To the design office,

We build paint lines for car plants. Our customers want bodies painted inside and out without people in the booth. Please design a six-axis spray painting arm that travels on a rail along the side of the booth. We expect to order 200 a year.

The arm carries a 13 kg atomizer. It must reach at least 2.6 m from its shoulder axis to the tool face, travel at least 1 m, and do so at 1.5 m/s. To paint inside door openings it has to turn the atomizer at least 120° away from the line of the forearm. The atomizer's hoses form a bundle 50 mm across, which must never touch or drip on a wet body.

The rail, with everything fixed to it, may take up 4.2 m along the wall and 550 mm out from it. The floor is concrete and may be 20 mm out of level. Our crane limits the whole unit to 2,100 kg. If the control fails and the carriage reaches the end of the rail at full speed, it must stop without damage.

The booth is full of solvent vapour: Zone 1, gas group IIB, T4. The control cabinet stands outside and supplies 400 V drives. Clean air is on hand at 4 to 7 bar.

Each arm sprays two colours with a solvent flush between them. No more than 40 cm³ of old paint may lie between the colour change and the atomizer. Our paint hoses are good for 12 bar.

The atomizer centres on a 100 mm step, 3 mm high, with six M6 screws on an 87 mm circle and one 5 mm dowel.

Your works builds special machinery. Please remember that its milling machine takes nothing longer than 2.1 m.

The designer's answer:

## What a 13 kg atomizer at full stretch asks for

I start from estimated masses: lower arm 120 kg, forearm 81 kg, wrist 22 kg, tool 13 kg. With the arm level and taken as straight, their levers from the shoulder axis are about 0.75, 1.8, 2.75 and 2.98 m.

- Holding torque: (90 + 146 + 61 + 39) kg m × 9.81 = 3.3 kN m.
- Inertia about the upright axis: about 610 kg m².
- Moving mass on the rail: 600 kg arm, 300 kg carriage and the tool, 913 kg in all.

Axis 1 stands 850 mm ahead of the upper guide. Weight and stretch together tip the carriage with about 9 kN m.

## Main choices

| Question | Chosen | Alternative | Why it loses |
|---|---|---|---|
| Guides | One on top of the beam, one low on its side, 660 mm apart | Both on top of a 200 mm beam | 9 kN m gives 14 kN on 660 mm, but 45 kN on 200 mm |
| Wrist | Hollow, two coupled joints slanted 35° | One slanted joint | 120° needs a 60° slant; the cut through a 190 mm wrist is then 380 mm long |
| Wrist motors | Behind the forearm's middle, with shafts | At the wrist | 14.7 kg moved 0.8 m forward adds about 115 N m to axis 3 |
| Explosion protection | Ordinary servos in purged rooms | Flameproof motors | Each extra kilogram at the elbow costs axis 2 another 13 N m |
| Colour change | On the forearm | On the carriage | The 5.3 m of hose in the conduits alone hold 67 cm³ at 4 mm bore |

## A beam in two lengths

The beam is a welded box 200 mm deep and 840 mm high. The mill takes 2.1 m, so there are two modules of 1,850 mm. Six M16 screws join them, and two 20 mm dowels, in holes reamed through both splice plates, keep the guide seats in line.

Both guides are size 55. The tipping load pulls the upper one forward onto a milled shoulder. The rack lies behind its own shoulder, and the pinion's parting force pushes it there.

Each foot has three levelling bolts and is grouted. It is anchored in front and behind, since with the arm stretched out the beam would otherwise tip forward.

At the end of travel the carriage brings ½ × 913 × 1.5² = 1,030 J, and the drive adds 5.4 kN × 100 mm = 540 J. Each buffer takes 3,400 J. A strut under the saddle joins the hooks that meet the buffers, and a sloping web carries the blow into the carriage plate.

## Drives against loads

| Axis | Needed | Motor and ratio | Rated / peak |
|---|---|---|---|
| Rail | 4.6 kN for 5 m/s² | 2 kW, 10:1, 90 mm pinion | 1.9 / 5.4 kN |
| 1 | 610 kg m² | 3 kW, 172.5:1 | 1,930 / 4,900 N m, so 8 rad/s² at peak |
| 2 | 3,300 N m held | 4.5 kW, 185:1 | 4,100 / 10,000 N m |
| 3 | about 925 N m held | 2 kW, 156:1 | 1,180 / 3,400 N m |
| 5 | at most 130 N × (0.220 + 0.082) m = 39 N m with the load at the flange's face | 750 W, 55:1 | 105 / 150 N m |

Axes 4 and 6 use the same 750 W motor and give 90 and 85 N m rated. Axis 2 holds the arm without a balancer. The reducers of axes 1 to 3 bring their own main bearings. At 1.5 m/s the rail motor turns at 3,180 rpm, under its limit of 4,000.

## Getting hoses through a wrist that folds

Each slanted joint adds 70° of bend, so the tool turns 140° from the forearm. Two bevel rings mesh through the wedge between the joints and make both turn together. Axis 6 passes through two hollow idlers.

The gears round the hoses are hollow. PTFE and nylon liners keep the hoses off the teeth. The bore is 65 mm, and 60 mm at the two knuckles. A closed guide leads the bundle in between the drive shafts. Paint and air outlets turn with their hoses as the wrist rolls.

## Air, cables and paint

Four rooms are purged: the rail motor's can, the shoulder, the lower arm and the motor box. Each has a vent with pressure and flow switches. Outside them, power passes through flameproof connectors, and intrinsically safe circuits have connectors of their own.

An energy chain serves the carriage. Cables for the first two motors rise through the hollow reducer in an 82 mm bore. The rest climb the arm in clamped conduits.

Four valves on the forearm (air, solvent, two colours) feed a 3 cm³ gear pump. It stops at 8 bar, and a relief valve opens at 10, back into the pump's inlet. Its needle is balanced and its spring vented, so that the inlet's pressure doesn't hold it shut.

For each colour and for the solvent, a regulator set to 7 bar and a relief valve that opens at 10 are to come in the box; they aren't in the model yet. They belong ahead of the rail's hoses, and the relief valves are to drain into the paint kitchen's waste tank.

## Pieces and how they are made at 200 a year

| Family | Material | Process | What it asks of the shape |
|---|---|---|---|
| Beam, carriage | S355 | Laser or plasma cut, welded, then milled | Seats machined after welding |
| Pedestal | Ductile iron | Sand cast | Draft; stock on machined faces |
| Shoulder, lower arm, forearm, motor box | A356 | Sand cast over cores | Draft, chills or risers at heavy places |
| Gear pan | 6061-T6 | Milled from plate | Two set-ups |
| Wrist balls | 6061-T6 | Turned, then bored on the slant | Round blank |
| Wedge | A356 | Sand cast, milled | Metal left between skin and grooves |
| Wrist pinions and tubes | 16MnCr5 | Hobbed, case hardened | Ground races for needles |
| Ring gear | 31CrMoV9 | Gear shaped, nitrided | Ring too thin to quench |
| Paint blocks | Stainless 304 | Milled | Straight bores |
| Knuckle and wedge liners | PA12 | Powder printed | Free curves, no tool |
| Process cover | Dissipative PP | Vacuum formed | Draft |

The forearm is an open trough so that the paint equipment can be reached. Ribs and a screwed plate give back part of a closed tube's stiffness.

## Building it and keeping it running

Beam modules come first, then guides, rack and carriage. The arm is built on a stand from the pedestal out, and the wrist on a bench from the wedge outward. The arm then goes onto the carriage's ledge, where a dowel places it sideways. The arm's harnesses, covers and hoses follow.

In service, two latches free the process cover. Eccentric sleeves set the backlash of the wrist pinions, and a jack screw that of the rail pinion. Four nipples grease the guide blocks.

## Check against the brief

- **Payload 13 kg:** met on axes 2 and 3, with about 3,320 of 4,100 and 945 of 1,180 N m rated, from estimated masses, but not yet shown on axis 5, with the atomizer's centre up to 150 mm ahead of the flange. Axis 5 then needs at most 39 + 2 × 130 × 0.15 = 78 of its 105 N m, besides the wrist's own weight, which must be worked out against the 27 N m left.
- **Reach 2.6 m:** met, 2,935 mm. The elbow stops 20° short of straight.
- **Travel 1 m, speed 1.5 m/s:** met, 1,000 mm and 1.5 m/s.
- **Tool turned 120°:** met, 140°.
- **50 mm bundle kept off the body:** met for touching, as it runs inside the wrist, but open for drips. The bore is 60 mm at the knuckles, and the guide's mouth is 120 mm wide and 52 mm high. Where a leak inside would drain isn't settled, and must be, to rule out drips.
- **4.2 m by 550 mm:** met, 3,845 mm over the right buffer, which overhangs the beam, and 477 mm.
- **Floor 20 mm out:** met, 25 mm of lift at the front bolts.
- **2,100 kg:** still to be weighed, as the estimate of 600 + 300 + 1,060 = 1,960 kg leaves under 7%. Of the last figure, 950 kg is the welded beam and 110 kg its guides, rack, buffers and fittings.
- **End stop at full speed:** not shown yet. 1.5 m/s stopped in the buffers' 100 mm is 11.25 m/s². An arm stretched square to the beam then loads axis 1 with about 335 kg m × 11.25 = 3.8 kN m, under its peak of 4.9 kN m; a stroke of 50 mm would make it 7.5 kN m. These are means: where a buffer pushes hardest, with about 18 kN against the drive's 5.4 kN, it is 12.6 kN / 913 kg = 13.8 m/s² and 4.6 kN m, under the peak by only 6%, on estimated masses. Before release this needs the buffer's force curve and the weighed arm, and a longer stroke if it comes out above 4.9 kN m. Each buffer must take 1,030 + 540 = 1,570 J, and can take 3,400 J. A full-speed run into them is still to be tested.
- **Zone 1, IIB T4:** designed for it; certification is to be tested.
- **40 cm³ of paint:** met by estimate. About 1.3 m of hose, the pump and the two paint blocks hold some 23 cm³.
- **12 bar hoses:** met behind the pump, but open ahead of it until the regulators, at 7 bar, and their relief valves, at 10, are added to the parts. Behind it the balanced relief valve opens at 10 bar whatever the pressure at the pump's inlet; a plain one would open only at 10 + 7 = 17 bar.
- **Air at 4 to 7 bar:** not shown at 4 bar, for which the paint valves' pilot pressure and the purge flow have to be checked.
- **Atomizer's face:** met, 100 mm step 3 mm high, six M6 on 87 mm and one 5 mm dowel.
- **2.1 m milling limit:** met, 1,850 mm.

Weak spots, of which the first four stay open:

- The open forearm gives sideways: an estimated 0.65 mm at the flange under 130 N, to be tested.
- A full-speed run onto axis 1's stop may mark the aluminium gear pan. The pressure under the stop's dowel must be calculated, and a steel bush added if the pan yields.
- Axis 5's peak puts 150 / 5.5 = 27 N m through couplings rated at 26 N m. Their short-time limit must be confirmed, or the axis's peak cut to 26 × 5.5 = 143 N m.
- The wrist has no hard stops and relies on the controller. It needs a limit that works without it, so that the hoses can't be wound up.
- The shoulder cover may keep small voids in an unloaded wall.
- Sheet parts and castings need their edges dressed by hand.

design.py (build123d, millimetres) builds the pieces and their assembly, and ends with product, the parts list, where each made piece names the folder of its shop programs. Its other words: bodies: what moves as one, the first standing still; joins: how the copies of a body hold; joints: a tree, each at 0 in the pose drawn; couples: gears, screws, belts and cables; order: each copy with the way it comes from, and how far; show: about six seconds of the product at work; stands: false if it is held, hung or bolted down; mounted: what a wall, door or bench holds; yearly: how many are made in a year; spec: the ratings, loads, sizes and flows of such a product; drives: what moves each axis; tools: tool points with their payload; harnesses: wires and cables with their ends, holds and runs, cut to length; tolerances: datums, sizes and fits that matter, by piece. Part 1 of 7:

FILE: design.py
"""Six-axis hollow-wrist painting arm on a side-mounted rail."""

import math
from collections import defaultdict, namedtuple
from functools import cache

from build123d import *


# ---- Axes and pose
SHOULDER_Z, LOWER_ARM, FOREARM = 1090, 1300, 1295
HEADING, LEAN, ELBOW_ANGLE, WRIST_ROLL = -113, 12.5, 42.5, -90
SQUARE_TO_BEAM = -90
TRAVEL = (-750, 250)
TURN_RANGE, SHOULDER_RANGE, ELBOW_RANGE = 120, (-65, 150), 70

# ---- Metric screws: pitch, clearance hole, ISO 4762 head and key, counterbore
Metric = namedtuple("Metric", "pitch clear head key bore")
METRIC = {3: Metric(0.5, 3.4, 5.5, 2.5, 6), 4: Metric(0.7, 4.5, 7, 3, 8), 5: Metric(0.8, 5.5, 8.5, 4, 10), 6: Metric(1, 6.6, 10, 5, 11),
          8: Metric(1.25, 9, 13, 6, 15), 10: Metric(1.5, 11, 16, 8, 18), 12: Metric(1.75, 13.5, 18, 10, 20), 14: Metric(2, 16, 21, 12, 23),
          16: Metric(2, 17.5, 24, 14, 26), 20: Metric(2.5, 22, 30, 17, 34)}
NUTS = {5: (8, 4.7), 6: (10, 5.2), 8: (13, 6.8), 16: (24, 14.8)}  # ISO 4032: across flats, height
NUT_COLLARS = {5: (7.5, 6.2), 6: (9.4, 7)}  # of lock nuts: across the nylon ring's collar, height in all
KEYS = {19: (6, 2.5), 22: (6, 2.5), 32: (10, 3), 35: (10, 3)}  # DIN 6885: width, height over the shaft
STOCK, LEAST_DRAFT = 3, 1.05  # on machined faces of castings
EDGE_BREAK = 0.3  # on open cut edges: milled on the top bars, dressed by hand on sheet and castings before paint; drawn sharp
SLIP, EASY, TIGHT = 0.025, 0.08, 0.01  # on the radius: off a ground spigot, off a large cut one, onto a bearing journal
GASKET, SQUEEZED, RUBBER_GRIP, KEY_ROOM, BACKLASH = 1.5, 1.2, 0.3, 0.3, 0.08
GROMMET_OVER, GROMMET_MOST = 0.15, 2.3  # a grommet's wall is squeezed by this share, and by so much at most
SHEAR_DOWEL, PAN_DOWEL, WRIST_DOWEL, RIM_DOWEL, REAM, REAM_SHORT = (20, 40), (10, 24), (5, 12), (2.5, 10), 0.15, 0.6
DOWEL_SLOT, DOWEL_SLOT_DEEP = (16, PAN_DOWEL[0] + 2 * SLIP), 14  # length and width of a slot that holds a dowel one way only
WASHERS = {8: (8.4, 16, 1.6), 12: (13, 24, 2.5), 16: (17, 30, 3)}  # ISO 7089, 300 HV: bore, outside, thickness
VENT_THREAD, VENT_STEM, PLUG_THREAD, PLUG_SEAT, FINE_PITCH = 20, 44, 16, 25, 1.5
ZERO_PIN, ZERO_DOT = 8.2, 2  # holes that take an 8 mm gauge pin, and drilled dots, which line up at an axis' zero

# ---- Beam; lengths along it count from the seam between its two modules
SEAM_X, MODULE = -900, 1850
BEAM_FRONT, BEAM_BACK, BEAM_TOP, FOLD_Z = 730, 930, 840, 663
WEB_T, WEB_BEND = 10, 25
BAR_W, BAR_T, BAR_Y = 120, 29, 812
PAD_H, PAD_T, LOW_GUIDE_Z, TOP_GUIDE_Y = 100, 19, 200, 850
PORT_D, PORT_Z = 150, 572
PORTS = [275 + 500 * k + side * 115 for k in range(4) for side in (-1, 1)][:-1]
FEET = [250 + 500 * k for k in range(4)]
FOOT_W, FOOT_T, FOOT_OUT = 185, 25, 100
JACK_PITCH, JACK_OUT, JACK_BAR, JACK_L = 90, 62, (140, 40, 15), 80
FRONT_ANCHOR_D, REAR_ANCHOR_D, ANCHOR_ACCESS = 22, 26, 56  # for M20 and M24 bolts in drop-in anchors, and for a socket
DIAPHRAGMS = (1020, MODULE - WEB_T)
SPLICE_Z, SPLICE_T, SPLICE_GAUGE, HAND_HOLE = (110, 330, 680), 19.6, 90, (95, 220, 130)
BEAM_MID = (BEAM_FRONT + BEAM_BACK) / 2
SPLICE_SCREWS = [(BEAM_MID + side * SPLICE_GAUGE / 2, z) for z in SPLICE_Z for side in (-1, 1)]
SPLICE_DOWELS = [(BEAM_MID, z) for z in SPLICE_Z[::2]]
FRONT_WEB = [(BEAM_FRONT + WEB_T, FOOT_T), (BEAM_FRONT + WEB_T, FOLD_Z), (BAR_Y, BEAM_TOP - 7)]
# Profile guides of size 55 to ISO 12090-1
GUIDE_W, GUIDE_H, GUIDE_PITCH, GUIDE_GRIP, DATUM_H = 53, 44, 120, 24, 5
BLOCK_W, BLOCK_H, BLOCK_L, BLOCK_HOLES, BLOCK_X = 100, 70, 167, 75, 410
TOP_GUIDE_FROM = -480
LOW_GUIDE_HOLES = [GUIDE_PITCH * (k + 0.5) for k in range(-15, 15)]
TOP_GUIDE_HOLES = [x for x in LOW_GUIDE_HOLES if x > TOP_GUIDE_FROM]
RACK_MODULE, RACK_TEETH, RACK_SIZE, RACK_FROM, RACK_Y = 3, 150, 30, -300, 905
RACK_HOLES, RACK_DOWELS, RACK_HOLE_Y, RACK_DATUM = [125 * (k + 0.5) for k in range(-2, 9)], (125, 1000), 11, 10
RAIL_PINION_TEETH, RAIL_FACE, RAIL_SHAFT, RAIL_DRIVE_X = 30, 28, 32, -220
RAIL_DRIVE_Y = RACK_Y + RACK_SIZE - RACK_MODULE + RACK_MODULE * RAIL_PINION_TEETH / 2
RAIL_FLANGE, MESH_SHIFT, MESH_JACK, MESH_JACK_GAP, MESH_JACK_Z = 144, 1, (70, 20, 20), 6, 9  # the drive shifts so far each way, to set the mesh
FELT_TEETH, FELT_FACE, FELT_BORE, FELT_X, FELT_Z, FELT_THREAD = 18, 26, 12, -325, BEAM_TOP + 3, 10
FELT_Y = RACK_Y + RACK_SIZE - RACK_MODULE + RACK_MODULE * FELT_TEETH / 2
BUFFER_D, BUFFER_L, BUFFER_STROKE, BUFFER_Y, BUFFER_Z, OVERRUN, LUG_T = 64, 115, 100, 980, 790, 10, 25
LIMIT_X, LIMIT_Z, LIMIT_PAST, LIMIT_CAM, LIMIT_L = 345, 675, 3, (130, 30, 8), 36
CHAIN_W, CHAIN_H, CHAIN_R, CHAIN_FIXED, CHAIN_MOVING = 125, 70, 125, 160, 370
CHAIN_WALL, CHAIN_PITCH, CHAIN_LANES = 6, 56, (20, -22)
CHAIN_LINKS, CHAIN_BRACKET = 21, 55  # with the left buffer pressed home, 39 of the upper run is still straight
CHAIN_BEND_X = round((CHAIN_FIXED + CHAIN_MOVING - CHAIN_BRACKET + math.pi * CHAIN_R - CHAIN_LINKS * CHAIN_PITCH) / 2)
SOCKET_PLATE_X, SOCKET_PLATE_HALF = 600, 79
EX_FLANGE, EX_HOLES, EX_SHELL, EX_NOSE, EX_BACK, EX_PLUG = 76, 61, 56, 28, 92, 125  # flameproof connectors of shell size 24
PARTITION, PARTITION_HALF, PARTITION_SCREWS, THIN_T = [(-80, 0), (0, 0), (0, 17)], 65, [(-55, 11), (35, 11)], 2
TRAY_X, TRAY_Z, TRAY_BACK, SHEET_T, SHEET_BEND = (-665, 700), 130, 1107, 4, 4
TRAY = [(BEAM_BACK, TRAY_Z + 70), (BEAM_BACK, TRAY_Z), (TRAY_BACK, TRAY_Z), (TRAY_BACK, TRAY_Z + 40)]

# ---- Carriage
CARRIAGE_HALF, CARRIAGE_Z, CARRIAGE_T, SEAT_CUT = 520, (55, 662), 30, 1
BLOCK_FACE = BEAM_FRONT - PAD_T - BLOCK_H
PLATE_BACK = BLOCK_FACE + SEAT_CUT
PLATE_FRONT = PLATE_BACK - CARRIAGE_T
FOOT_FACE = PLATE_FRONT + SEAT_CUT
SADDLE_T, SADDLE_FRONT, SADDLE_BACK = 25, 795, 965
STRUT_Y, STRUT_T, STRUT_Z, STRUT_NOTCH = 946, 12, 762, (-365, -160, 818)  # the notch's ends and floor
SHEAR_WEB, SHEAR_WEB_SLOPE = (500, 305, 6), 57
SADDLE_Z = BEAM_TOP + BLOCK_H - SEAT_CUT
SADDLE_TOP = SADDLE_Z + SADDLE_T
CHEEK_T, HOOD_HALF, HOOD_T = 25, 560, 2
HOOD = [(596, 668), (695, 980), (872, 980)]
LEDGE_Z, LEDGE_T, FOOT_DOWEL = 140, 20, (0, 560)
LEDGE_SCREWS = [(x + dx, 93 + dz) for x in (-378, 0, 378) for dx in (-36, 36) for dz in (-18, 18)]
SHIELD_X, SHIELD_Z = (350, 515), (142, 660)
SHIELD_SCREWS = [(495, 164), (495, 638)]
EYE_AT = (745, 835)
ELBOW_FITTINGS, FITTING_Y, FITTING_Z = (370, 460), 748, 1108
DUCT_X, DUCT_Z, DUCT_DEEP = (305, 518), (465, 1160), 135
WINDOW = (360, 150, 320)  # wide, high, middle
PANEL_Y, PANEL_HALF = 490, 190

# ---- Pedestal and axis 1
FOOT_HALF, FOOT_Z, FOOT_THICK, LEG_W = 340, (137, 637), 35, 90
FOOT_BOLTS = [(x, z) for x in (-312, 312) for z in (170, 604)]
FORCING_HOLES = [(x, 565) for x, _ in FOOT_BOLTS[::2]]  # threads for the screws that push the foot off its seat
SETTING_BLOCK, SETTING_X, SETTING_SCREWS = (30, 20, 50), 145, (10, 40)
DRUM_R, DECK_Z, DECK_T, DECK_EDGE, PEDESTAL_WALL, FLANK_X = 207, 637, 24, 10, 16, 288
DECK_SEAT_R, DECK_RECESS, ARCH_Z, CORE_PRINT = 182, 12, 450, 40
UNDERSIDE = [(575, 165), (370, 390, 40), (-150, 518), (-215, 518)]  # level at the nose, for the jaws
REDUCER1_Z, REDUCER1_H, REDUCER1_PILOT, REDUCER1_CASE_R, REDUCER1_OUT_R = 650, 87, 150, 162, 110
PAN_H, PAN_FLOOR, PAN_R, PAN_LOBE_R, PAN_PILOT, PAN_SUNK = 75, 25, 143, 36, 90, 22
PAN_SIDE = 172
PAN = [(side * x, side * y, 30) for side in (1, -1) for x, y in ((130, -PAN_SIDE), (250, -45), (250, 45), (130, PAN_SIDE))]
PLINTH = [*PAN[:4], (0, PAN_SIDE + 3, 900), *PAN[4:], (0, -PAN_SIDE - 3, 900)]
PAN_SCREWS = [(sx * x, sy * y) for x, y in ((175, 85), (110, 150)) for sx in (-1, 1) for sy in (-1, 1)]
TURN_MODULE, TURN_PINION, TURN_WHEEL, TURN_FACE, TURN_HUB, CENTRE_BORE = 2.5, 21, 107, 24, 14, 54
MOTOR1_X = -TURN_MODULE * (TURN_PINION + TURN_WHEEL) / 2
SLEEVE1_TOP, SLEEVE1_R, CABLE_TUBE = 120, 61, (90, 4, 215)
Stop = namedtuple("Stop", "radius half high screw grip length")  # half: degrees from a block's middle to its damper's
STOP1, STOP2, STOP3 = Stop(205, 17.5, 68, 16, 43, 70), Stop(182, 19, 62, 16, 43, 70), Stop(146, 22, 40, 12, 27, 50)
STOP_W, STOP_PAST, STOP1_Z, STOP1_SPOT = 34, 2, 660, 120  # the dampers touch so many degrees beyond each range
DAMPER_W, DAMPER_T, DAMPER_H, ELBOW_DAMPER_H = 32, 25, 54, 30
ZERO1_R, ZERO2_LINE, ZERO3_R = 232, (250, 290, 1), 150

# ---- Shoulder: x forward, y along axis 2 toward the cover, z up from where axes 1 and 2 cross
FLOOR_Z = REDUCER1_Z + REDUCER1_H + PAN_H - SHOULDER_Z
FLOOR_T, FLOOR_STOCK, END_Y, END_T, SHOULDER_WALL = 28, 1.2, -192, 32, 11
RIM_Y, RIM_TILT, RIM_W, RIM_T, COVER_FLANGE, COVER_WALL = 140, 15, 36, 24, 11, 7
# Half outlines, from the crown down
SHOULDER_END = [(0, 252), (96, 233), (178, 178), (233, 96), (251, 10), (252, -90), (251, -190), (226, -270), (110, -292), (0, -292)]
SHOULDER_MID = [(0, 260), (100, 242), (192, 188), (258, 104), (280, 20), (278, -75), (268, -180), (228, -268), (110, -292), (0, -292)]
SHOULDER_RIM = [(0, 270), (103, 254), (203, 201), (272, 118), (292, 45), (274, -47), (217, -163), (135, -250), (65, -282), (0, -286)]
COVER_SCREWS = [(s * x, z) for x, z in ((66, 245), (184, 192), (259, 103), (260, -26), (204, -148), (70, -261)) for s in (-1, 1)]
COVER_CREASE = [(0, 226), (78, 206), (156, 163), (210, 102), (229, 42), (208, -38), (170, -132), (116, -212), (56, -240), (0, -243)]
COVER_DOME = [(75, 0, 0, 1, 1), (290, -62, -40, 0.56, 0.68), (328, -66, -46, 0.46, 0.52), (345, -66, -50, 0.34, 0.34)]  # height, shift, scale
COVER_PAD, COVER_PAD_Z = (-5, 125, -70, 30, 18), (318, 347)  # the flat on the dome's tip
REDUCER2_PILOT, REDUCER2_BACK, REDUCER2_OUT, REDUCER2_CASE_R, REDUCER2_OUT_R = 140, 58, 68, 152, 95
MOTOR_FLANGE_T, MOTOR_FLANGE_R = 40, 126
SYNC_ANGLES, SYNC_R, SYNC_BACK, SYNC, SYNC_NOTCH = (0, 57), 250, 12, (30, 20, 12), (8, 11, 2)

# ---- Lower arm: z along it from axis 2
ARM_IN, ARM_OUT, ARM_PAD, ARM_WALL, ARM_EDGE = -200, -363, 3, 9, 14
ARM_NEAR, ARM_FAR = (246, 152, 134, 200), (172, 146, 128, 138)  # radius of the hub, half widths of the shank, radius of the head
HUB_WALL, HUB_OPEN, HUB_COVER_R, HUB_SCREW_R = 25, 115, 146, 132
CAP_SPIGOT, CAP_R, CAP_SCREW_R, CAP_T, CAP_LEAD_IN = 85, 112, 99, 10, 1.5
HATCH = [(119, 1090, 30), (-119, 1090, 30), (-119, 740, 105), (119, 740, 105)]
HATCH_LAND, LID_T = 27, 4
HATCH_WAY = [(x, z, max(radius, 62)) for x, z, radius in HATCH]  # the opening lies a land inside this, and is well rounded, as the arm twists
HATCH_SCREWS = [(s * x, z) for x, z in ((48, 759), (104, 825), (106, 915), (106, 1010), (60, 1077)) for s in (-1, 1)]
ARM_VENT, ARM_UNION, ARM_TIE_Z, HEAD_NOZZLE = (75, 290), Vector(76, ARM_OUT + ARM_PAD + ARM_WALL, 830), 1020, (0, 70)
PLUG_BRACKET, PLUG_BRACKET_HALF, PLUG_BRACKET_SCREWS, PLUG_HEIGHT = [(-25, 0), (1, 0), (1, 52)], 72, [(-52, -15), (52, -15)], 35
PLUG_WINDOWS = {"motor 4": (-60, 11, 15), "motor 5": (-39, 11, 15), "motor 6": (-18, 11, 15), "signals": (5, 8, 20)}  # place, width, height
PLUG_HOLES = {"air": (30, 14.5), "vent": (58, 8.2)}
TEST_PORT = Vector(-18, ARM_IN - ARM_PAD, 480)  # a screw shuts it; for a gauge on the purged room
BACK_PAD_X, BACK_PAD_Z, CLAMP_PAD_X, CLAMP_PAD_Z = -155, (275, 570), -143, 975
ARM_INLET, ARM_OUTLET = (-277, 515), (-270, 322)  # y, z
BRACKET_SCREWS = [(-240, 400), (-315, 400)]
REDUCER3_PILOT, REDUCER3_BACK, REDUCER3_OUT, REDUCER3_CASE_R, REDUCER3_OUT_R = 101, 25, 50, 112, 66
BEVEL_Y, BEVEL_BACK, BEVEL_FRONT, BEVEL_NECK, BEVEL_HOLES = -281, 55, 49, 200, 84
BEVEL_PILOT, BEVEL_KEY, BEVEL_NECK_R = 35, 35, 46
ADAPTER_L, ADAPTER_FLOOR, ADAPTER_BORE, ADAPTER_KEY, ADAPTER_SCREWS, ADAPTER_REBATE = 76, 30, 60, 16, (40, 64), (16, 7)
GUARD_R, GUARD_H, GUARD_SCREW_R = 207, 42, 180

# ---- Forearm: x along it from axis 3. Rows: x, bottom, top, depth of the frame, depth of the cover, corner radius
FOREARM_ROWS = [(-160, -120, 130, 105, 88, 30), (-153, -165, 168, 126, 108, 34), (-132, -208, 200, 142, 124, 38), (-85, -250, 220, 147, 130, 44),
                (-20, -271, 203, 147, 131, 44), (55, -272, 167, 147, 131, 44), (140, -246, 152, 147, 131, 36), (280, -208, 150, 147, 131, 32),
                (480, -184, 146, 147, 130, 30), (780, -153, 118, 132, 129, 28), (1030, -126, 101, 115, 128, 26), (1200, -107, 97, 103, 127, 24),
                (1235, -102, 96, 100, 114, 40), (1270, -97, 96, 97, 99, 80)]
REAR_X = FOREARM_ROWS[0][0]
FRAME_WALL, PROCESS_COVER_T, COVER_GAP, NOSE_T, NOSE_BORE, NOSE_SPIGOT = 8, 3, 0.2, 25, 76, 91
NOSE_HAUNCH, NOSE_GUSSET = (84, 12, 25), 22  # the wall's bore behind the nose ring, its length and that of its run-out; radius between rim and ring
FOREARM_HUB_Y, FOREARM_HUB_T = ARM_IN + REDUCER3_OUT, 24
HOSE_INLET, CABLE_INLET, INLET_X = (-58, 88), (-58, 0), -168  # y, z
LATCHES = (365, 920)
BOX_X, BOX_Y, BOX_HALF, BOX_WALL, BOX_FLOOR, BULKHEAD = (100, 500), (-131, 66), 128, 6, 10, 14
BOX_SCREWS = [(x, z) for x in (140, 450) for z in (-80, 80)]
LID_SCREWS = [(x, z) for x in (114, 245, 486) for z in (-117, 117)]
PLATE_Y, PLATE_T = 24, 6
RIBS, RIB_TOP, TROUGH_PRINT = (600, 800, 1000), -90, 36
PLATE_POSTS = [(RIBS[0], 114), (RIBS[0], -150), (940, 90), (940, -115)]  # on the walls, so that the plate closes the trough
# Ribs that box the elbow's hub in and tie it to the walls: from, to, y of the top edge
HUB_RIBS = [((90, -290), (90, 190), -50), ((-88, -270), (-88, 240), -92), ((-150, -35), (92, -140), -52), ((88, -140), (560, -188), -54), ((-90, 76), (170, 160), -56)]
HUB_RIB_T, RIB_TIES, RIB_TIE_Y = 12, [(190, -150), (390, -168)], -50
# The hose guide's bore. Rows: x, y of its middle, half width, half height
HOSE_GUIDE = [(1025, 61, 60, 26), (1050, 58, 46, 27), (1105, 44, 37, 31), (1175, 19, 33.2, 33), (1245, 2, 33.2, 33), (1280, 0, 33.2, 33)]
HOSE_GUIDE_WALL, HOSE_GUIDE_FOOT, HOSE_GUIDE_SCREWS, GUIDE_SOCKET = 2.5, 4, [(1005, -68), (1005, 62)], (37, 5)

# ---- Wrist: z along it from the forearm's nose
WRIST_R, COLLAR_L, COLLAR_WALL, COLLAR_BORE, RING_TO, CAP_TO, NECK_R = 95, 70, 30, 87.5, 94, 110, 82
COLLAR_R, COLLAR_PILOT, STUD_R, RING_SCREW_R = 98, 89, 84, 92.5
FIRST_KNUCKLE, SLANT, WEDGE_ARM, FLANGE_OUT = 165, 35, 84, 82
KNUCKLE_GAP = 2 * WEDGE_ARM * math.cos(math.radians(SLANT))
SEAM, SEAM_GAP = 14, 1  # along each slanted axis
SEAM_GROOVE = (89.5, 92.5, SEAM - 2.5, SEAM)
MAIN_BEARING, GEAR_BEARING, TUBE_BEARING, PINION_BEARING = (70, 78, 8), (50, 58, 8), (40, 48, 8), (9, 12, 16)  # radii, width
WRIST_MODULE, PINION_TEETH, TUBE_TEETH, RING_TEETH, PINION_SHIFT, SPUR_FACE = 1.5, 16, 72, 104, 0.3, 12
PINION_R = WRIST_MODULE * (PINION_TEETH + TUBE_TEETH) / 2
PINIONS = {4: (270, 60), 5: (180, 46), 6: (0, 32)}  # axis: where round the bore, where its teeth begin
PINION_TAIL, TAIL_D, END_PLAY, SLEEVE_R, SLEEVE_BACK, ECCENTRIC, SLEEVE_SLOT = 85, 14, 0.15, 15, 44, 0.3, (3, 1.5)
CONE = 90 - SLANT
BEND_TEETH, ROLL_TEETH, LINK_TEETH = (36, 44), (27, 33), 54
BEVEL_BACKLASH = 0.07  # of a pair, in modules: 0.2 mm, of which seats, milling and hardening take up 0.15 at worst
LINK_LIP, THRUST_WASHER, SUPPORT_RING, CUP_SUNK = (80.5, 2), (9.1, 13.5, 1), (9.05, 12.5, 1.2), 2  # radii, height
INNER_SCREW_R, OUTER_SCREW_R, CARRIER_SCREW_R, RIM_SCREW_R, NOSE_SCREW_R, FLANGE_SCREW_R = 65, 86, 64, 83.7, 62.5, 43.5
HOLLOW_R, LINER_T, NOSE_Z, FLANGE_SPIGOT, TUBE_END = 34, 1.5, -66, 37, 20
LINER_LEG, LINER_JOINT, LINER_BEND, LINER_PLAY, LINER_WAIST = 45, 28, 50, 0.25, 31.7

# ---- Conduits and their clamps
BIG_CONDUIT, SMALL_CONDUIT, FITTING_BEND, FITTING_ANGLE = 68, 44, 80, 45
CLAMP_H, CLAMP_GRIP, CLAMP_T, CLAMP_END, CLAMP_PINCH, STRAP_T = 42, 28, 40, 22, 1.5, 8
TURN_CLAMP, BRACKET_CLAMP, ARM_CLAMP = (76, BIG_CONDUIT), (116, BIG_CONDUIT), (72, SMALL_CONDUIT)  # pitch, second bore
HANGER_PITCH, HANGER_SLOPE, HANGER_SWING, HANGER_CLAMP = 20, 10, 20, 157
HANGER_ROOT, HANGER_SCREWS = Pos(55, PAN_SIDE, PAN_H - 15) * Rot(0, HANGER_PITCH, 0), [(-14, -40), (14, -40)]
BRACKET_END, BRACKET_W, BRACKET_T = (290, 400), 50, 15
OUTRIGGER_CLAMP, TIE_H, TIE_GRIP = (152, 130, 315), 11, 4
STAY_Y, STAY_TILT, STAY_CLAMP = -275, 30, 85

# ---- Servo motors: flange, across its corners, length, spigot, its height, bolt circle, screw, flange thickness, shaft, its length
Servo = namedtuple("Servo", "flange corners length spigot lip circle screw plate shaft reach")
SERVO_4500 = Servo(180, 230, 290, 114.3, 4, 200, 12, 18, 35, 70)
SERVO_3000 = Servo(130, 165, 240, 110, 5, 145, 8, 12, 22, 55)
SERVO_2000 = SERVO_3000._replace(length=200)
SERVO_750 = Servo(80, 104, 135, 70, 3, 90, 5, 8, 19, 35)
GEARHEAD_L, GEARHEAD_SHAFT, GEARHEAD_SPIGOT, GEARHEAD_SCREW_R = 75, 40, 30, 35
COUPLING_D, COUPLING_HUB, COUPLING_GAP, SHAFT_D, SHAFT_WALL = 40, 20, 10, 20, 3
RAIL_MOTOR_UP, RAIL_NECK, CAN = 110, 120, (190, 10, 290)
BOARD, BOARD_HOLES, BOARD_T, STANDOFF = (110, 80), (100, 70), 1.6, 10
CELL_HOLDER_HOLES = [(19.4, -19.5), (36.4, -19.5)]  # for the holder of a CR123A cell

X, Y, Z = Vector(1, 0, 0), Vector(0, 1, 0), Vector(0, 0, 1)


# ======== Features that many pieces share

def polar(r, angle):
    return r * math.cos(math.radians(angle)), r * math.sin(math.radians(angle))


def ring(r, count, start=0.0, centre=(0, 0)):
    return [(centre[0] + x, centre[1] + y) for x, y in (polar(r, start + 360 * k / count) for k in range(count))]


def square(w, h=None, centre=(0, 0)):
    return [(centre[0] + a * w / 2, centre[1] + b * (h or w) / 2) for a in (-1, 1) for b in (-1, 1)]


def at_x(x, points):
    return [Vector(x, y, z) for y, z in points]


def at_y(y, points):
    return [Vector(x, y, z) for x, z in points]


def at_z(z, points):
    return [Vector(x, y, z) for x, y in points]


def across_y(y):
    """A sketch plane with the axes x and z; it looks toward -y."""
    return Plane.XZ.offset(-y)


def standing(points, out):
    return [Plane(origin=p, z_dir=out).location for p in points]


def outline(corners, inset=0.0):
    """The face inside corners (x, y) or (x, y, radius); for an inset they run anticlockwise."""
    points, runs = [Vector(c[0], c[1]) for c in corners], []
    for k, corner in enumerate(corners):
        a, b = (points[k] - points[k - 1]).normalized(), (points[(k + 1) % len(points)] - points[k]).normalized()
        turn = math.atan2(a.cross(b).Z, a.dot(b))
        tip = points[k] + Z.cross(a + b).normalized() * (inset / math.cos(turn / 2))
        radius = max(corner[2] - math.copysign(1, turn) * inset, 2) if len(corner) > 2 else 0
        if radius:
            lead = radius * abs(math.tan(turn / 2))
            runs.append((tip - a * lead, tip + (b - a).normalized() * (radius / math.cos(turn / 2) - radius), tip + b * lead))
        else:
            runs.append((tip,))
    edges = []
    for k, run in enumerate(runs):
        edges.append(Edge.make_line(runs[k - 1][-1], run[0]))
        if len(run) == 3:
            edges.append(Edge.make_three_point_arc(*run))
    face = Face(Wire(edges))
    return face if face.normal_at().Z > 0 else -face


def oblong(x0, x1, y0, y1, radius=0):
    return [(x, y, radius) if radius else (x, y) for x, y in ((x0, y0), (x1, y0), (x1, y1), (x0, y1))]


def prism(plane, corners, height, mode=Mode.ADD, draft=0.0, inset=0.0):
    """Extrudes an outline from a plane; with draft it narrows as it goes."""
    base = plane * outline(corners, inset)
    extrude(base if height > 0 else -base, amount=abs(height), taper=draft, clean=False, mode=mode)


def chamfered(profile, edge):
    """A profile (radius, z), anticlockwise, with its outside corners broken."""
    points, broken = [Vector(r, 0, z) for r, z in profile], []
    for k, p in enumerate(points):
        a, b = p - points[k - 1], points[(k + 1) % len(points)] - p
        if edge and p.X > 0 and a.normalized().cross(b.normalized()).Y < -0.9 and min(a.length, b.length) > 2.5 * edge:
            broken += [p - a.normalized() * edge, p + b.normalized() * edge]
        else:
            broken.append(p)
    return [(p.X, p.Z) for p in broken]


def spun(profile, edge=0.0):
    return Solid.revolve(Face(Wire.make_polygon([(r, 0, z) for r, z in chamfered(profile, edge)])), 360, Axis.Z)


def turned(profile, edge=0.5, at=Location(), mode=Mode.ADD):
    add(at * spun(profile, edge), mode=mode)


def band(inner, outer, z0, z1):
    return [(inner, z0), (outer, z0), (outer, z1), (inner, z1)]


def bosses(points, out, radius, height, mode=Mode.ADD, draft=2.0):
    """Round bosses that rise from points toward out."""
    boss = spun([(0, 0), (radius, 0), (radius - height * math.tan(math.radians(draft)), height), (0, height)])
    add([at * boss for at in standing(points, out)], clean=False, mode=mode)


def holes(points, out, diameter, depth):
    """Plain holes from points on a face that looks toward out."""
    bosses(points, -out, diameter / 2, depth, Mode.SUBTRACT, draft=0)


def drilled(points, out, diameter, depth, above=0.0):
    """Blind holes that end in the drill's point."""
    r = diameter / 2
    add([at * spun([(0, -depth - 0.6 * r), (r, -depth), (r, above), (0, above)]) for at in standing(points, out)], clean=False, mode=Mode.SUBTRACT)


def cleared(points, out, size, grip, sunk=0.0):
    """Clearance holes under screw heads that bear at points; sunk is the counterbore above them."""
    r, bore = METRIC[size].clear / 2, METRIC[size].bore / 2
    tool = spun([(0, -grip), (r, -grip), (r, 0), *([(bore, 0), (bore, sunk)] if sunk else []), (0, sunk)])
    add([at * tool for at in standing(points, out)], clean=False, mode=Mode.SUBTRACT)


def washer_seats(points, out, size, grip):
    """Clearance holes, spot-faced for washers that bear at points."""
    cleared(points, out, size, grip)
    holes(points, -out, WASHERS[size][1] + 2, 5)


def tapped(points, out, size, depth):
    """Blind threads; the tap drill goes three pitches further."""
    core, end = (size - METRIC[size].pitch) / 2, depth + 3 * METRIC[size].pitch
    tool = spun([(0, -end - 0.6 * core), (core, -end), (core, -depth), (size / 2, -depth), (size / 2, 0), (0, 0)])
    add([at * tool for at in standing(points, out)], clean=False, mode=Mode.SUBTRACT)


def doweled(points, out, dowel):
    """Blind reamed holes for half a dowel and 1.5 more."""
    r, core, depth = dowel[0] / 2, (dowel[0] - REAM) / 2, dowel[1] / 2 + 1.5
    tool = spun([(0, -depth - REAM_SHORT - 0.6 * core), (core, -depth - REAM_SHORT), (core, -depth), (r, -depth), (r, 0), (0, 0)])
    add([at * tool for at in standing(points, out)], clean=False, mode=Mode.SUBTRACT)


def lip_seal(shaft, seat, z0, z1):
    """Its rubber case is larger than the seat's radius, and its lip smaller than the shaft's."""
    middle, throat = (z0 + z1) / 2, shaft + 0.5
    turned([*band(throat, seat + RUBBER_GRIP, z0, z1), (throat, middle + 1), (shaft - RUBBER_GRIP, middle), (throat, middle - 1)], 0.4)


def grommet(hole, bundle, length=14):
    """Split, with a hole for each cable and hose; drawn with one for the bundle"""
    seat, over = hole / 2, min(GROMMET_OVER * (hole - bundle) / 2, GROMMET_MOST)
    turned([(bundle / 2, 0), (seat - 0.5, 0), (seat + over, over + 1), (seat + over, length - over - 1), (seat - 0.5, length), (bundle / 2, length)], 1)


def folded(path, thickness, radius, x0, x1):
    """Sheet from x0 to x1 that lies on the left of a path (y, z) and is bent at its corners."""
    points, under, over = [Vector(*p) for p in path], [], []
    for k, p in enumerate(points):
        a = (p - points[k - 1] if k else points[1] - p).normalized()
        b = (points[k + 1] - p).normalized() if k < len(points) - 1 else a
        turn = math.atan2(a.cross(b).Z, a.dot(b))
        q = p + Z.cross(a + b).normalized() * (thickness / math.cos(turn / 2))
        bent = abs(turn) > 1e-6
        under.append((p.X, p.Y, radius + thickness * (turn > 0))[:2 + bent])
        over.append((q.X, q.Y, radius + thickness * (turn < 0))[:2 + bent])
    prism(Plane.YZ.offset(x0), under + over[::-1], x1 - x0)


def key(shaft, z0, z1):
    width, high = KEYS[shaft]
    prism(Plane.XY.offset(z0), oblong(0, shaft / 2 + high, -width / 2 + 0.02, width / 2 - 0.02), z1 - z0)


def keyway(shaft, z0, z1):
    width, high = KEYS[shaft]
    prism(Plane.XY.offset(z0), oblong(0, shaft / 2 + high + KEY_ROOM, -width / 2, width / 2), z1 - z0, Mode.SUBTRACT)


def involute(radius, base):
    angle = math.acos(min(base / radius, 1))
    return math.tan(angle) - angle


def spur(module, teeth, shift=0.0, backlash=BACKLASH, tip=1.0, root=1.25):
    """The face of a 20 degree involute wheel with a tooth on +x."""
    pitch, pressure = module * teeth / 2, math.radians(20)
    base, outer, inner = pitch * math.cos(pressure), pitch + module * (tip + shift), pitch - module * (root - shift)
    start = max(base, inner)
    thick = module * (math.pi / 2 + 2 * shift * math.tan(pressure)) - backlash

    def spot(r, tooth, side):
        return Vector(*polar(r, 360 * tooth / teeth + side * math.degrees(thick / 2 / pitch + involute(pitch, base) - involute(r, base))))

    edges = []
    for k in range(teeth):
        for side in (-1, 1):
            edges.append(Edge.make_three_point_arc(*(spot(r, k, side) for r in (start, 0.6 * start + 0.4 * outer, outer))))
            if start > inner:
                edges.append(Edge.make_line(spot(inner, k, side), spot(start, k, side)))
        edges += [Edge.make_line(spot(outer, k, -1), spot(outer, k, 1)), Edge.make_line(spot(inner, k, 1), spot(inner, k + 1, -1))]
    face = Face(Wire(edges))
    return face if face.normal_at().Z > 0 else -face


def hobbed(module, teeth, z0, z1, shift=0.0):
    """Cuts the tooth gaps of a spur wheel into a turned blank."""
    gaps = Face(Wire.make_circle(module * (teeth / 2 + 2)), [spur(module, teeth, shift, tip=1.1).outer_wire()])
    extrude(Plane.XY.offset(z0) * gaps, amount=z1 - z0, dir=Z, mode=Mode.SUBTRACT)


def bevel_flank(teeth, cone, height):
    """Where the flank of a stub bevel tooth lies, height modules over the pitch cone: from the apex, for a cone distance of 1 and a gap on +x."""
    sin, cos, pressure = math.sin(math.radians(cone)), math.cos(math.radians(cone)), math.radians(20)
    module = 2 * sin / teeth
    half = module * (math.pi + BEVEL_BACKLASH) / 4
    if cone == 90:
        angle = half + height * module * math.tan(pressure)
    else:
        pitch = sin / cos
        base = pitch * math.cos(pressure)
        angle = (half / pitch + involute(pitch + height * module, base) - involute(pitch, base)) / cos
    return Vector(*polar(sin + height * module * cos, math.degrees(angle)), height * module * sin - cos)


def bevel_tip(teeth, cone, apex, radius):
    """The point of a turned profile on the tip cone."""
    tip = bevel_flank(teeth, cone, 0.8)
    return radius, apex + tip.Z * radius / math.hypot(tip.X, tip.Y)


def bevel_teeth(teeth, cone, inner, outer, phase, at=Location()):
    """Cuts straight bevel teeth between two radii; at is the apex, and the teeth look along its z."""
    left = [bevel_flank(teeth, cone, h) for h in (-1, 0, 1)]
    right = [Vector(p.X, -p.Y, p.Z) for p in left]
    line = Vector(math.sin(math.radians(cone)), 0, -math.cos(math.radians(cone)))
    ends = []
    for distance in ((inner - 2.2) / line.X, (outer + 2.2) / line.X):
        a, b = ([p * (distance / p.dot(line)) for p in side] for side in (left, right))
        up, down = (Edge.make_line(side[0], side[2]) if cone == 90 else Edge.make_three_point_arc(*side) for side in (a, b[::-1]))
        ends.append(Wire([up, Edge.make_line(a[2], b[2]), down, Edge.make_line(b[0], a[0])]))
    gap = Solid.make_loft(ends, ruled=True)
    add([at * Rot(0, 0, 360 * (k + phase) / teeth) * gap for k in range(teeth)], clean=False, mode=Mode.SUBTRACT)


def flowing(half, inset=0.0, shift=(0, 0), size=(1, 1)):
    """The face inside a smooth outline through a half and its mirror image."""
    edges = []
    for side, run in ((-1, half), (1, half[::-1])):
        points = [Vector(side * x * size[0] + shift[0], y * size[1] + shift[1]) for x, y in run]
        ways = [X * side, *(((b - a).normalized() + (c - b).normalized()).normalized() for a, b, c in zip(points, points[1:], points[2:])), X * -side]
        steps = [sum(math.dist(a, b) for a, b in zip(run[:k], run[1:])) for k in range(len(run))]
        edges.append(Edge.make_spline([p + Z.cross(way) * inset for p, way in zip(points, ways)], [ways[0] * size[0], ways[-1] * size[0]], parameters=steps, scale=False))
    return Face(Wire(edges))


def eased(rows, step):
    """Rows at even steps on curves that pass through the given ones without overshoot."""
    spans = [math.hypot(b[0] - a[0], max(abs(v - u) for u, v in zip(a[1:], b[1:]))) for a, b in zip(rows, rows[1:])]
    rates = [[(v - u) / h for u, v in zip(a, b)] for a, b, h in zip(rows, rows[1:], spans)]
    slopes = [rates[0], *([2 * p * q / (p + q) if p * q > 0 else 0 for p, q in zip(a, b)] for a, b in zip(rates, rates[1:])), rates[-1]]
    out, count = [], round(sum(spans) / step)
    for i in range(count + 1):
        s, k = i * sum(spans) / count, 0
        while k < len(spans) - 1 and s > spans[k]:
            s, k = s - spans[k], k + 1
        t, h = s / spans[k], spans[k]
        out.append([(1 + 2 * t) * (1 - t) ** 2 * a + t * (1 - t) ** 2 * h * p + t * t * (3 - 2 * t) * b + t * t * (t - 1) * h * q
                    for a, b, p, q in zip(rows[k], rows[k + 1], slopes[k], slopes[k + 1])])
    return out


def stop_angle(stop):
    """How far beyond the end of a range the fixed block stands."""
    return 2 * stop.half + STOP_PAST


def stop_sector(stop, more=0.0):
    """A stop block's outline about its axis, on +x; its ends stand square to the damper between two blocks."""
    arcs = []
    for r in (stop.radius - STOP_W / 2 - more, stop.radius + STOP_W / 2 + more):
        end = stop.half - math.degrees(math.asin((DAMPER_T / 2 - more) / r))
        arcs.append([polar(r, angle) for angle in (-end, 0, end)])
    inner, outer = arcs
    face = Face(Wire([Edge.make_three_point_arc(*outer), Edge.make_line(outer[2], inner[2]), Edge.make_three_point_arc(*inner[::-1]), Edge.make_line(inner[0], outer[0])]))
    return face.fillet_2d(1 + more, face.vertices())


def stop_screws(stop):
    return [polar(stop.radius, side * (stop.half - math.degrees((DAMPER_T + STOP_W) / 2 / stop.radius))) for side in (-1, 1)]


def stop_pins(stop, seats):
    return [seat.from_local_coords((stop.radius, 0)) for seat in seats]


def stop_pads(stop, seats, height, mode=Mode.ADD):
    for seat in seats:
        loft([seat * stop_sector(stop, 3 + height / 28), seat.offset(height) * stop_sector(stop, 3)], ruled=True, clean=False, mode=mode)


def stop_holes(stop, seats, through=0):
    """Two threads and a reamed hole for the shear dowel under each block."""
    for seat, pin in zip(seats, stop_pins(stop, seats)):
        threaded = [seat.from_local_coords(p) for p in stop_screws(stop)]
        if through:
            holes(threaded, seat.z_dir, stop.screw, through)
            holes([pin], seat.z_dir, SHEAR_DOWEL[0], through)
        else:
            tapped(threaded, seat.z_dir, stop.screw, stop.length - stop.grip + 3)
            doweled([pin], seat.z_dir, SHEAR_DOWEL)


def round_y(y, z, angle, out):
    """A plane across an axis along y; its x lies at an angle from +x toward +z."""
    return Plane((0, y, z), at_y(0, [polar(1, angle)])[0], out)


def servo_holes(servo, centre=(0, 0)):
    return ring(servo.circle / 2, 4, 45, centre)


def fitting_holes(conduit, centre=(0, 0)):
    return square(conduit + 2, centre=centre)


# ======== Beam

GUSSET = [(0, 0), (FOOT_OUT - 8, 0), (FOOT_OUT - 8, 20), (22, TRAY_Z - FOOT_T), (0, TRAY_Z - FOOT_T)]
JACKS = [(-JACK_PITCH / 2, 0), (JACK_PITCH / 2, 0)]
FOOT_REACH = (BEAM_BACK - BEAM_FRONT) / 2
FOOT_JACKS = [(x, -FOOT_REACH - JACK_OUT) for x, _ in JACKS] + [(JACKS[0][0], FOOT_REACH + JACK_OUT)]
FRONT_ANCHOR, REAR_ANCHOR = (0, -FOOT_REACH - JACK_OUT), (35, FOOT_REACH + 60)
CHAIN_Y = SADDLE_BACK + SHEET_T + CHAIN_W / 2
LIMIT_REACH = SADDLE_BACK + SHEET_T - BEAM_BACK - LIMIT_CAM[2] - 2
CHAIN_Z = TRAY_Z + SHEET_T + CHAIN_H / 2
CHAIN_TOP = CHAIN_Z + 2 * CHAIN_R + CHAIN_H / 2 + 1
CHAIN_FOOT_SCREWS = [(CHAIN_FIXED + 15, CHAIN_Y + y) for y in (-48, 48)]
CHAIN_HEAD_SCREWS = [(CHAIN_MOVING + x, CHAIN_TOP + 35) for x in (-42, -12)]
TRAY_MID = (BEAM_BACK + TRAY_BACK) / 2
SOCKET_PLATE_SCREWS = [(SOCKET_PLATE_X + 40, TRAY_MID + y) for y in (-40, 40)]
EARTH_POINT, RING_LUG_T, TOOTHED_T = (SOCKET_PLATE_X - 110, CHAIN_Y + 50), 1, 0.7
LUG_Z = TRAY_Z + SHEET_T + TOOTHED_T + NUTS[6][1]
COUPLER_CUT, COUPLER_HOLES, COUPLER_OUT, UNION_OUT = (82, 35), (103, 32), 22, 18  # size 16B to EN 175301-801
SOCKET_ANGLE = [(-57, 0), (SHEET_T, 0), (SHEET_T, 238)]
AIR_UNION_OUT = 24
Panel = namedtuple("Panel", "flameproof safe partition unions air")  # x and z of what a sheet carries
ON_SOCKET_PLATE = Panel([(40, 132), (-40, 132)], (0, 201), (-3, 73), [*square(26, centre=(30, 43)), (-45, 43)], (-14, 43))


def ports(y):
    holes(at_y(y + WEB_T, [(x, PORT_Z) for x in PORTS]), Y, PORT_D, WEB_T)


@cache
def make_front_web():
    with BuildPart() as piece:
        folded(FRONT_WEB, WEB_T, WEB_BEND, 0, MODULE)
        ports(BEAM_FRONT)
        prism(across_y(BEAM_FRONT), oblong(-12, 12, 470, 620, 6), -WEB_T, Mode.SUBTRACT)
    return piece.part


@cache
def make_left_front_web():
    with BuildPart() as piece:
        mirror(make_front_web(), about=Plane.YZ)
    return piece.part


@cache
def make_rear_web():
    with BuildPart() as piece:
        prism(across_y(WEB_T / 2), oblong(0, MODULE, FOOT_T, BEAM_TOP - BAR_T), WEB_T)
        ports(-WEB_T / 2)
        holes(at_y(WEB_T / 2, [HAND_HOLE[:2]]), Y, HAND_HOLE[2], WEB_T)
    return piece.part


@cache
def make_sole():
    with BuildPart() as piece:
        prism(Plane.XY, oblong(0, MODULE, WEB_T - FOOT_REACH, FOOT_REACH - WEB_T), WEB_T)
    return piece.part


def cross_wall(thickness):
    (front, _), (_, fold), (edge_y, edge_z) = FRONT_WEB
    top, back = BEAM_TOP - BAR_T, BEAM_BACK - WEB_T
    prism(Plane.YZ, [(front, FOOT_T + WEB_T), (back, FOOT_T + WEB_T), (back, top), (front + (edge_y - front) * (top - fold) / (edge_z - fold), top),
                     (front, fold, WEB_BEND + 5)], thickness)
    holes(at_x(thickness, [(BEAM_MID, 220), (BEAM_MID, 520)]), X, 100, thickness)


@cache
def make_diaphragm():
    """The splice's screws and their driver pass through it from the beam's end"""
    with BuildPart() as piece:
        cross_wall(WEB_T)
        holes(at_x(WEB_T, SPLICE_SCREWS), X, METRIC[16].bore, WEB_T)
    return piece.part


@cache
def make_splice_plate():
    """Ground on its joint face, and screwed to its mate while the modules are welded; two dowels, in holes reamed through both, keep their guide seats in line"""
    with BuildPart() as piece:
        cross_wall(SPLICE_T)
        cleared(at_x(SPLICE_T, SPLICE_SCREWS), X, 16, SPLICE_T)
        holes(at_x(SPLICE_T, SPLICE_DOWELS), X, SHEAR_DOWEL[0], SPLICE_T)
    return piece.part


@cache
def make_tapped_splice_plate():
    with BuildPart() as piece:
        cross_wall(SPLICE_T)
        holes(at_x(SPLICE_T, SPLICE_SCREWS), X, 16, SPLICE_T)
        holes(at_x(SPLICE_T, SPLICE_DOWELS), X, SHEAR_DOWEL[0], SPLICE_T)
    return piece.part


def top_bar(x0):
    """Carries the rack and the upper guide, each against a datum shoulder; its top is milled on the welded and dowelled modules."""
    prism(Plane.XY, oblong(x0, x0 + MODULE, BAR_Y, BAR_Y + BAR_W), -BAR_T)
    prism(Plane.XY, oblong(x0, x0 + MODULE, BAR_Y, TOP_GUIDE_Y - GUIDE_W / 2), DATUM_H)
    prism(Plane.XY, oblong(x0, x0 + MODULE, RACK_Y - RACK_DATUM, RACK_Y), DATUM_H)
    holes(at_z(0, [(x, TOP_GUIDE_Y) for x in TOP_GUIDE_HOLES if x0 < x < x0 + MODULE]), Z, 14, BAR_T)
    tapped(at_z(0, [(x, RACK_Y + RACK_HOLE_Y) for x in RACK_HOLES if x0 < x < x0 + MODULE]), Z, 8, 17)


@cache
def make_top_bar():
    with BuildPart() as piece:
        top_bar(0)
        doweled(at_z(0, [(x, RACK_Y + RACK_HOLE_Y) for x in RACK_DOWELS]), Z, PAN_DOWEL)
    return piece.part


@cache
def make_left_top_bar():
    with BuildPart() as piece:
        top_bar(-MODULE)
    return piece.part


@cache
def make_guide_pad():
    """The lower guide lies in a groove, which is milled on the welded and dowelled modules; it is pushed onto the lower flank, its datum, and screwed tight."""
    with BuildPart() as piece:
        prism(Plane.XY, oblong(0, MODULE, -PAD_H / 2, PAD_H / 2), PAD_T + DATUM_H)
        prism(Plane.XY.offset(PAD_T), oblong(0, MODULE, -GUIDE_W / 2 - EASY, GUIDE_W / 2 + EASY), DATUM_H, Mode.SUBTRACT)
        holes(at_z(PAD_T, [(x, 0) for x in LOW_GUIDE_HOLES if x > 0]), Z, 14, PAD_T)
    return piece.part


@cache
def make_foot_plate():
    """Levelled on three bolts, grouted, and anchored in front of the beam and behind it."""
    with BuildPart() as piece:
        prism(Plane.XY, oblong(-FOOT_W / 2, FOOT_W / 2, -FOOT_REACH - FOOT_OUT, FOOT_REACH + FOOT_OUT, 5), FOOT_T)
        holes(at_z(FOOT_T, FOOT_JACKS), Z, 16, FOOT_T)
        holes(at_z(FOOT_T, [FRONT_ANCHOR]), Z, FRONT_ANCHOR_D, FOOT_T)
        holes(at_z(FOOT_T, [REAR_ANCHOR]), Z, REAR_ANCHOR_D, FOOT_T)
    return piece.part


@cache
def make_foot_gusset():
    with BuildPart() as piece:
        prism(Plane.YZ.offset(-WEB_T / 2), GUSSET, WEB_T)
    return piece.part


@cache
def make_levelling_bar():
    length, width, high = JACK_BAR
    with BuildPart() as piece:
        prism(Plane.XY, oblong(-length / 2, length / 2, -width / 2, width / 2), high)
        cleared(at_z(high, JACKS), Z, 16, high)
        holes([(0, 0, high)], Z, FRONT_ANCHOR_D, high)
    return piece.part


@cache
def make_buffer_lug():
    """Its x points up"""
    root = BEAM_BACK - BUFFER_Y
    with BuildPart() as piece:
        prism(Plane.XY.offset(-LUG_T / 2), [(-135, root), (18, root), (46, -25, 10), (46, 50, 25), (-45, 50, 25)], LUG_T)
        holes([(0, 0, LUG_T / 2)], Z, BUFFER_D + 1, LUG_T)
    return piece.part

@cache
def make_buffer():
    """Stops 913 kg from 1.5 m/s against the drive's peak thrust: 1570 J at about 18 kN; drawn extended and in one"""
    body, nose = BUFFER_D / 2, BUFFER_L - BUFFER_STROKE
    with BuildPart() as piece:
        turned([(0, -175), (body, -175), (body, 0), (body + 6, 0), (body + 6, 10), (body, 10), (body, nose), (10, nose), (10, BUFFER_L - 12), (24, BUFFER_L - 12),
                (24, BUFFER_L), (0, BUFFER_L)], 1)
    return piece.part


@cache
def make_buffer_nut():
    with BuildPart() as piece:
        turned(band(BUFFER_D / 2, BUFFER_D / 2 + 6, 0, 10))
        holes(at_z(10, ring(BUFFER_D / 2 + 7, 4)), Z, 8, 10)
    return piece.part


@cache
def make_limit_cam():
    """Its edge trips the limit switch just past the end of the travel; the right one is also the rail's home"""
    length, width, thick = LIMIT_CAM
    with BuildPart() as piece:
        prism(Plane.XY, oblong(-length / 2, length / 2, -width / 2, width / 2, 3), thick)
    return piece.part


@cache
def make_limit_switch():
    """Looks out of the cable duct at the beam's two cams"""
    with BuildPart() as piece:
        turned(band(0, 6, -LIMIT_REACH, LIMIT_L))
        prism(Plane.XY, hexagon(17), 4)
    return piece.part


@cache
def make_limit_switch_nut():
    with BuildPart() as piece:
        prism(Plane.XY, hexagon(17), 4)
        holes([(0, 0, 4)], Z, 12, 4)
    return piece.part


@cache
def make_rack():
    pitch, slope, line = math.pi * RACK_MODULE, math.tan(math.radians(20)), RACK_SIZE - RACK_MODULE
    gap = [(side * (pitch / 4 + BACKLASH / 2 + (y - line) * slope), y) for side, y in ((1, RACK_SIZE), (1, line - 1.25 * RACK_MODULE), (-1, line - 1.25 * RACK_MODULE), (-1, RACK_SIZE))]
    end = RACK_FROM + RACK_TEETH * pitch
    with BuildPart() as piece:
        prism(Plane.XY, [(RACK_FROM, 0), (end, 0), (end, RACK_SIZE), *((end - (k + 0.5) * pitch + x, y) for k in range(RACK_TEETH) for x, y in gap),
                         (RACK_FROM, RACK_SIZE)], RACK_SIZE)
        cleared(at_z(RACK_SIZE - 9, [(x, RACK_HOLE_Y) for x in RACK_HOLES]), Z, 8, RACK_SIZE, sunk=9)
        holes(at_z(RACK_SIZE, [(x, RACK_HOLE_Y) for x in RACK_DOWELS]), Z, PAN_DOWEL[0], RACK_SIZE)
    return piece.part


def guide_section(gap=0.0):
    half, waist = GUIDE_W / 2 + gap, GUIDE_W / 2 - 7 + gap
    side = [(half, 0), (half, 12), (waist, 19), (waist, 25), (half, 32), (half, GUIDE_H - 4 + gap), (half - 4, GUIDE_H + gap)]
    return side + [(-y, z) for y, z in side[::-1]]


def guide(x0, screws):
    prism(Plane.YZ.offset(x0), guide_section(), MODULE - 50 - x0)
    cleared(at_z(GUIDE_GRIP, [(x, 0) for x in screws]), Z, 14, GUIDE_GRIP, sunk=GUIDE_H)


@cache
def make_lower_guide():
    with BuildPart() as piece:
        guide(50 - MODULE, LOW_GUIDE_HOLES)
    return piece.part


@cache
def make_upper_guide():
    with BuildPart() as piece:
        guide(TOP_GUIDE_FROM, TOP_GUIDE_HOLES)
    return piece.part


@cache
def make_guide_block():
    with BuildPart() as piece:
        prism(Plane.YZ.offset(-59), oblong(-BLOCK_W / 2, BLOCK_W / 2, 10, BLOCK_H), 118)
        prism(Plane.YZ.offset(-BLOCK_L / 2), oblong(1 - BLOCK_W / 2, BLOCK_W / 2 - 1, 11, BLOCK_H - 2, 3), BLOCK_L)  # end caps with wipers
        prism(Plane.YZ.offset(-BLOCK_L / 2), guide_section(0.05), BLOCK_L, Mode.SUBTRACT)
        tapped(at_z(BLOCK_H, square(BLOCK_HOLES)), Z, 12, 18)
    return piece.part


@cache
def make_chain_tray():
    with BuildPart() as piece:
        folded(TRAY, SHEET_T, SHEET_BEND, *TRAY_X)
        cleared(at_z(TRAY_Z + SHEET_T, [*CHAIN_FOOT_SCREWS, *SOCKET_PLATE_SCREWS, EARTH_POINT]), Z, 6, SHEET_T)
        holes([(SEAM_X + x + REAR_ANCHOR[0], BEAM_MID + REAR_ANCHOR[1], TRAY_Z + SHEET_T) for x in FEET[:-1]], Z, ANCHOR_ACCESS, SHEET_T)
    return piece.part


def chain_bars(places, width):
    add([at * Solid.make_box(22, width - 2, 6, Plane((-11, 1 - width / 2, z - 3))) for at in places for z in (4 - CHAIN_H / 2, CHAIN_H / 2 - 4)])


def strain_relief(x, z):
    for y in CHAIN_LANES:
        prism(Plane.XY.offset(z), oblong(x - 5, x + 30, y - 6, y + 6), 5)


@cache
def make_chain_lower_run():
    """The links that lie in the tray, with the fixed end bracket"""
    half, width = CHAIN_H / 2, CHAIN_W - 2 * CHAIN_WALL - 1
    with BuildPart() as piece:
        for y in (width / 2, CHAIN_WALL - width / 2):
            prism(across_y(y), oblong(CHAIN_BEND_X - 15, CHAIN_FIXED, -half, half), CHAIN_WALL)
        chain_bars([Pos(x, 0, 0) for x in range(CHAIN_BEND_X + 20, CHAIN_FIXED - 50, CHAIN_PITCH)], width)
        prism(Plane.XY.offset(-half), oblong(CHAIN_FIXED - 22, CHAIN_FIXED, -width / 2, width / 2), 14)
        strain_relief(CHAIN_FIXED, 9 - half)
        for x, y in CHAIN_FOOT_SCREWS:
            prism(Plane.XY.offset(-half), oblong(CHAIN_FIXED - 5, x + 10, y - CHAIN_Y - 7, y - CHAIN_Y + 7), 5)
            cleared([(x, y - CHAIN_Y, 5 - half)], Z, 6, 5)
    return piece.part


@cache
def make_chain_upper_run():
    """The bend and the links above it, with the moving end bracket"""
    half, top = CHAIN_H / 2, CHAIN_TOP - CHAIN_Z
    with BuildPart() as piece:
        with BuildSketch(across_y(CHAIN_W / 2), across_y(CHAIN_WALL - CHAIN_W / 2)):
            with BuildLine():
                ThreePointArc((CHAIN_BEND_X, 0), (CHAIN_BEND_X - CHAIN_R, CHAIN_R), (CHAIN_BEND_X, 2 * CHAIN_R))
                Line((CHAIN_BEND_X, 2 * CHAIN_R), (CHAIN_MOVING, 2 * CHAIN_R))
            trace(line_width=CHAIN_H - 1)
        extrude(amount=CHAIN_WALL, dir=-Y)
        chain_bars([*(Pos(x, 0, 2 * CHAIN_R) for x in range(CHAIN_BEND_X + 20, CHAIN_MOVING - 50, CHAIN_PITCH)),
                    *(Pos(CHAIN_BEND_X, 0, CHAIN_R) * Rot(0, -angle, 0) * Pos(0, 0, CHAIN_R) for angle in range(15, 120, 25))], CHAIN_W)
        prism(Plane.XY.offset(top - 2), oblong(CHAIN_MOVING - CHAIN_BRACKET, CHAIN_MOVING, -CHAIN_W / 2, CHAIN_W / 2), 7)
        prism(across_y(-CHAIN_W / 2), oblong(CHAIN_MOVING - CHAIN_BRACKET, CHAIN_MOVING, top, top + 50), -5)
        strain_relief(CHAIN_MOVING, top)
        cleared(at_y(5 - CHAIN_W / 2, [(x, z - CHAIN_Z) for x, z in CHAIN_HEAD_SCREWS]), Y, 6, 5)
    return piece.part


def panel_screws(panel):
    return [*square(*COUPLER_HOLES, panel.safe), *(p for centre in panel.flameproof for p in square(EX_HOLES, centre=centre))]


def panel_holes(y, panel):
    """Cut-outs for the connectors and hose unions in a sheet whose front is at y."""
    (w, h), (x, z) = COUPLER_CUT, panel.safe
    prism(across_y(y), oblong(x - w / 2, x + w / 2, z - h / 2, z + h / 2, 3), -SHEET_T, Mode.SUBTRACT)
    holes(at_y(y, panel.flameproof), -Y, EX_SHELL + 1, SHEET_T)
    holes(at_y(y, panel_screws(panel)), -Y, 4, SHEET_T)
    holes(at_y(y, [(panel.partition[0] + side * dx, panel.partition[1] + dz) for dx, dz in PARTITION_SCREWS for side in (-1, 1)]), -Y, 4, SHEET_T)
    holes(at_y(y, panel.unions), -Y, 14.5, SHEET_T)
    holes(at_y(y, [panel.air]), -Y, 22.5, SHEET_T)


@cache
def make_socket_plate():
    """Where the cabinet's cables and the paint kitchen's hoses end"""
    with BuildPart() as piece:
        folded(SOCKET_ANGLE, SHEET_T, SHEET_BEND, -SOCKET_PLATE_HALF, SOCKET_PLATE_HALF)
        panel_holes(0, ON_SOCKET_PLATE)
        cleared(at_z(SHEET_T, [(y - TRAY_MID, SOCKET_PLATE_X - x) for x, y in SOCKET_PLATE_SCREWS]), Z, 6, SHEET_T)
    return piece.part


@cache
def make_partition():
    """A roof over the paint and solvent unions, which keeps a leak from the connectors above"""
    with BuildPart() as piece:
        folded(PARTITION, THIN_T, THIN_T, -PARTITION_HALF, PARTITION_HALF)
        cleared(at_y(-THIN_T, PARTITION_SCREWS), -Y, 4, THIN_T)
    return piece.part


def barrier_gland(at):
    """The cables leave it at z = 0; their cores are potted in it."""
    turned([(0, -34), (23, -34), (23, -4), (20, 0), (0, 0)], at=at)
    prism(Plane(at).offset(-24), hexagon(46), 14)


@cache
def make_flameproof_socket():
    """Its shell and the plug's make a flame path to IEC 60079-1 round the contacts"""
    half, shell = EX_FLANGE / 2, EX_SHELL / 2
    with BuildPart() as piece:
        prism(Plane.XY, oblong(-half, half, -half, half, 7), 5)
        turned(band(0, shell, 32 - EX_BACK, EX_NOSE), 1)
        barrier_gland(Pos(0, 0, -EX_BACK) * Rot(180, 0, 0))
        holes([(0, 0, EX_NOSE)], Z, EX_SHELL - 10, EX_NOSE)
        cleared(at_z(5, square(EX_HOLES)), Z, 4, 5)
    return piece.part


@cache
def make_flameproof_plug():
    """A grub screw locks its ring, so that it can't be parted by hand"""
    shell, spigot = EX_SHELL / 2, EX_SHELL / 2 - 5 - SLIP
    with BuildPart() as piece:
        turned([(0, 1), (spigot, 1), (spigot, EX_NOSE), (shell, EX_NOSE), (shell, 11), (shell + 6, 11), (shell + 6, 48), (shell, 48), (shell, EX_PLUG - 32), (0, EX_PLUG - 32)], 1)
        barrier_gland(Pos(0, 0, EX_PLUG))
    return piece.part
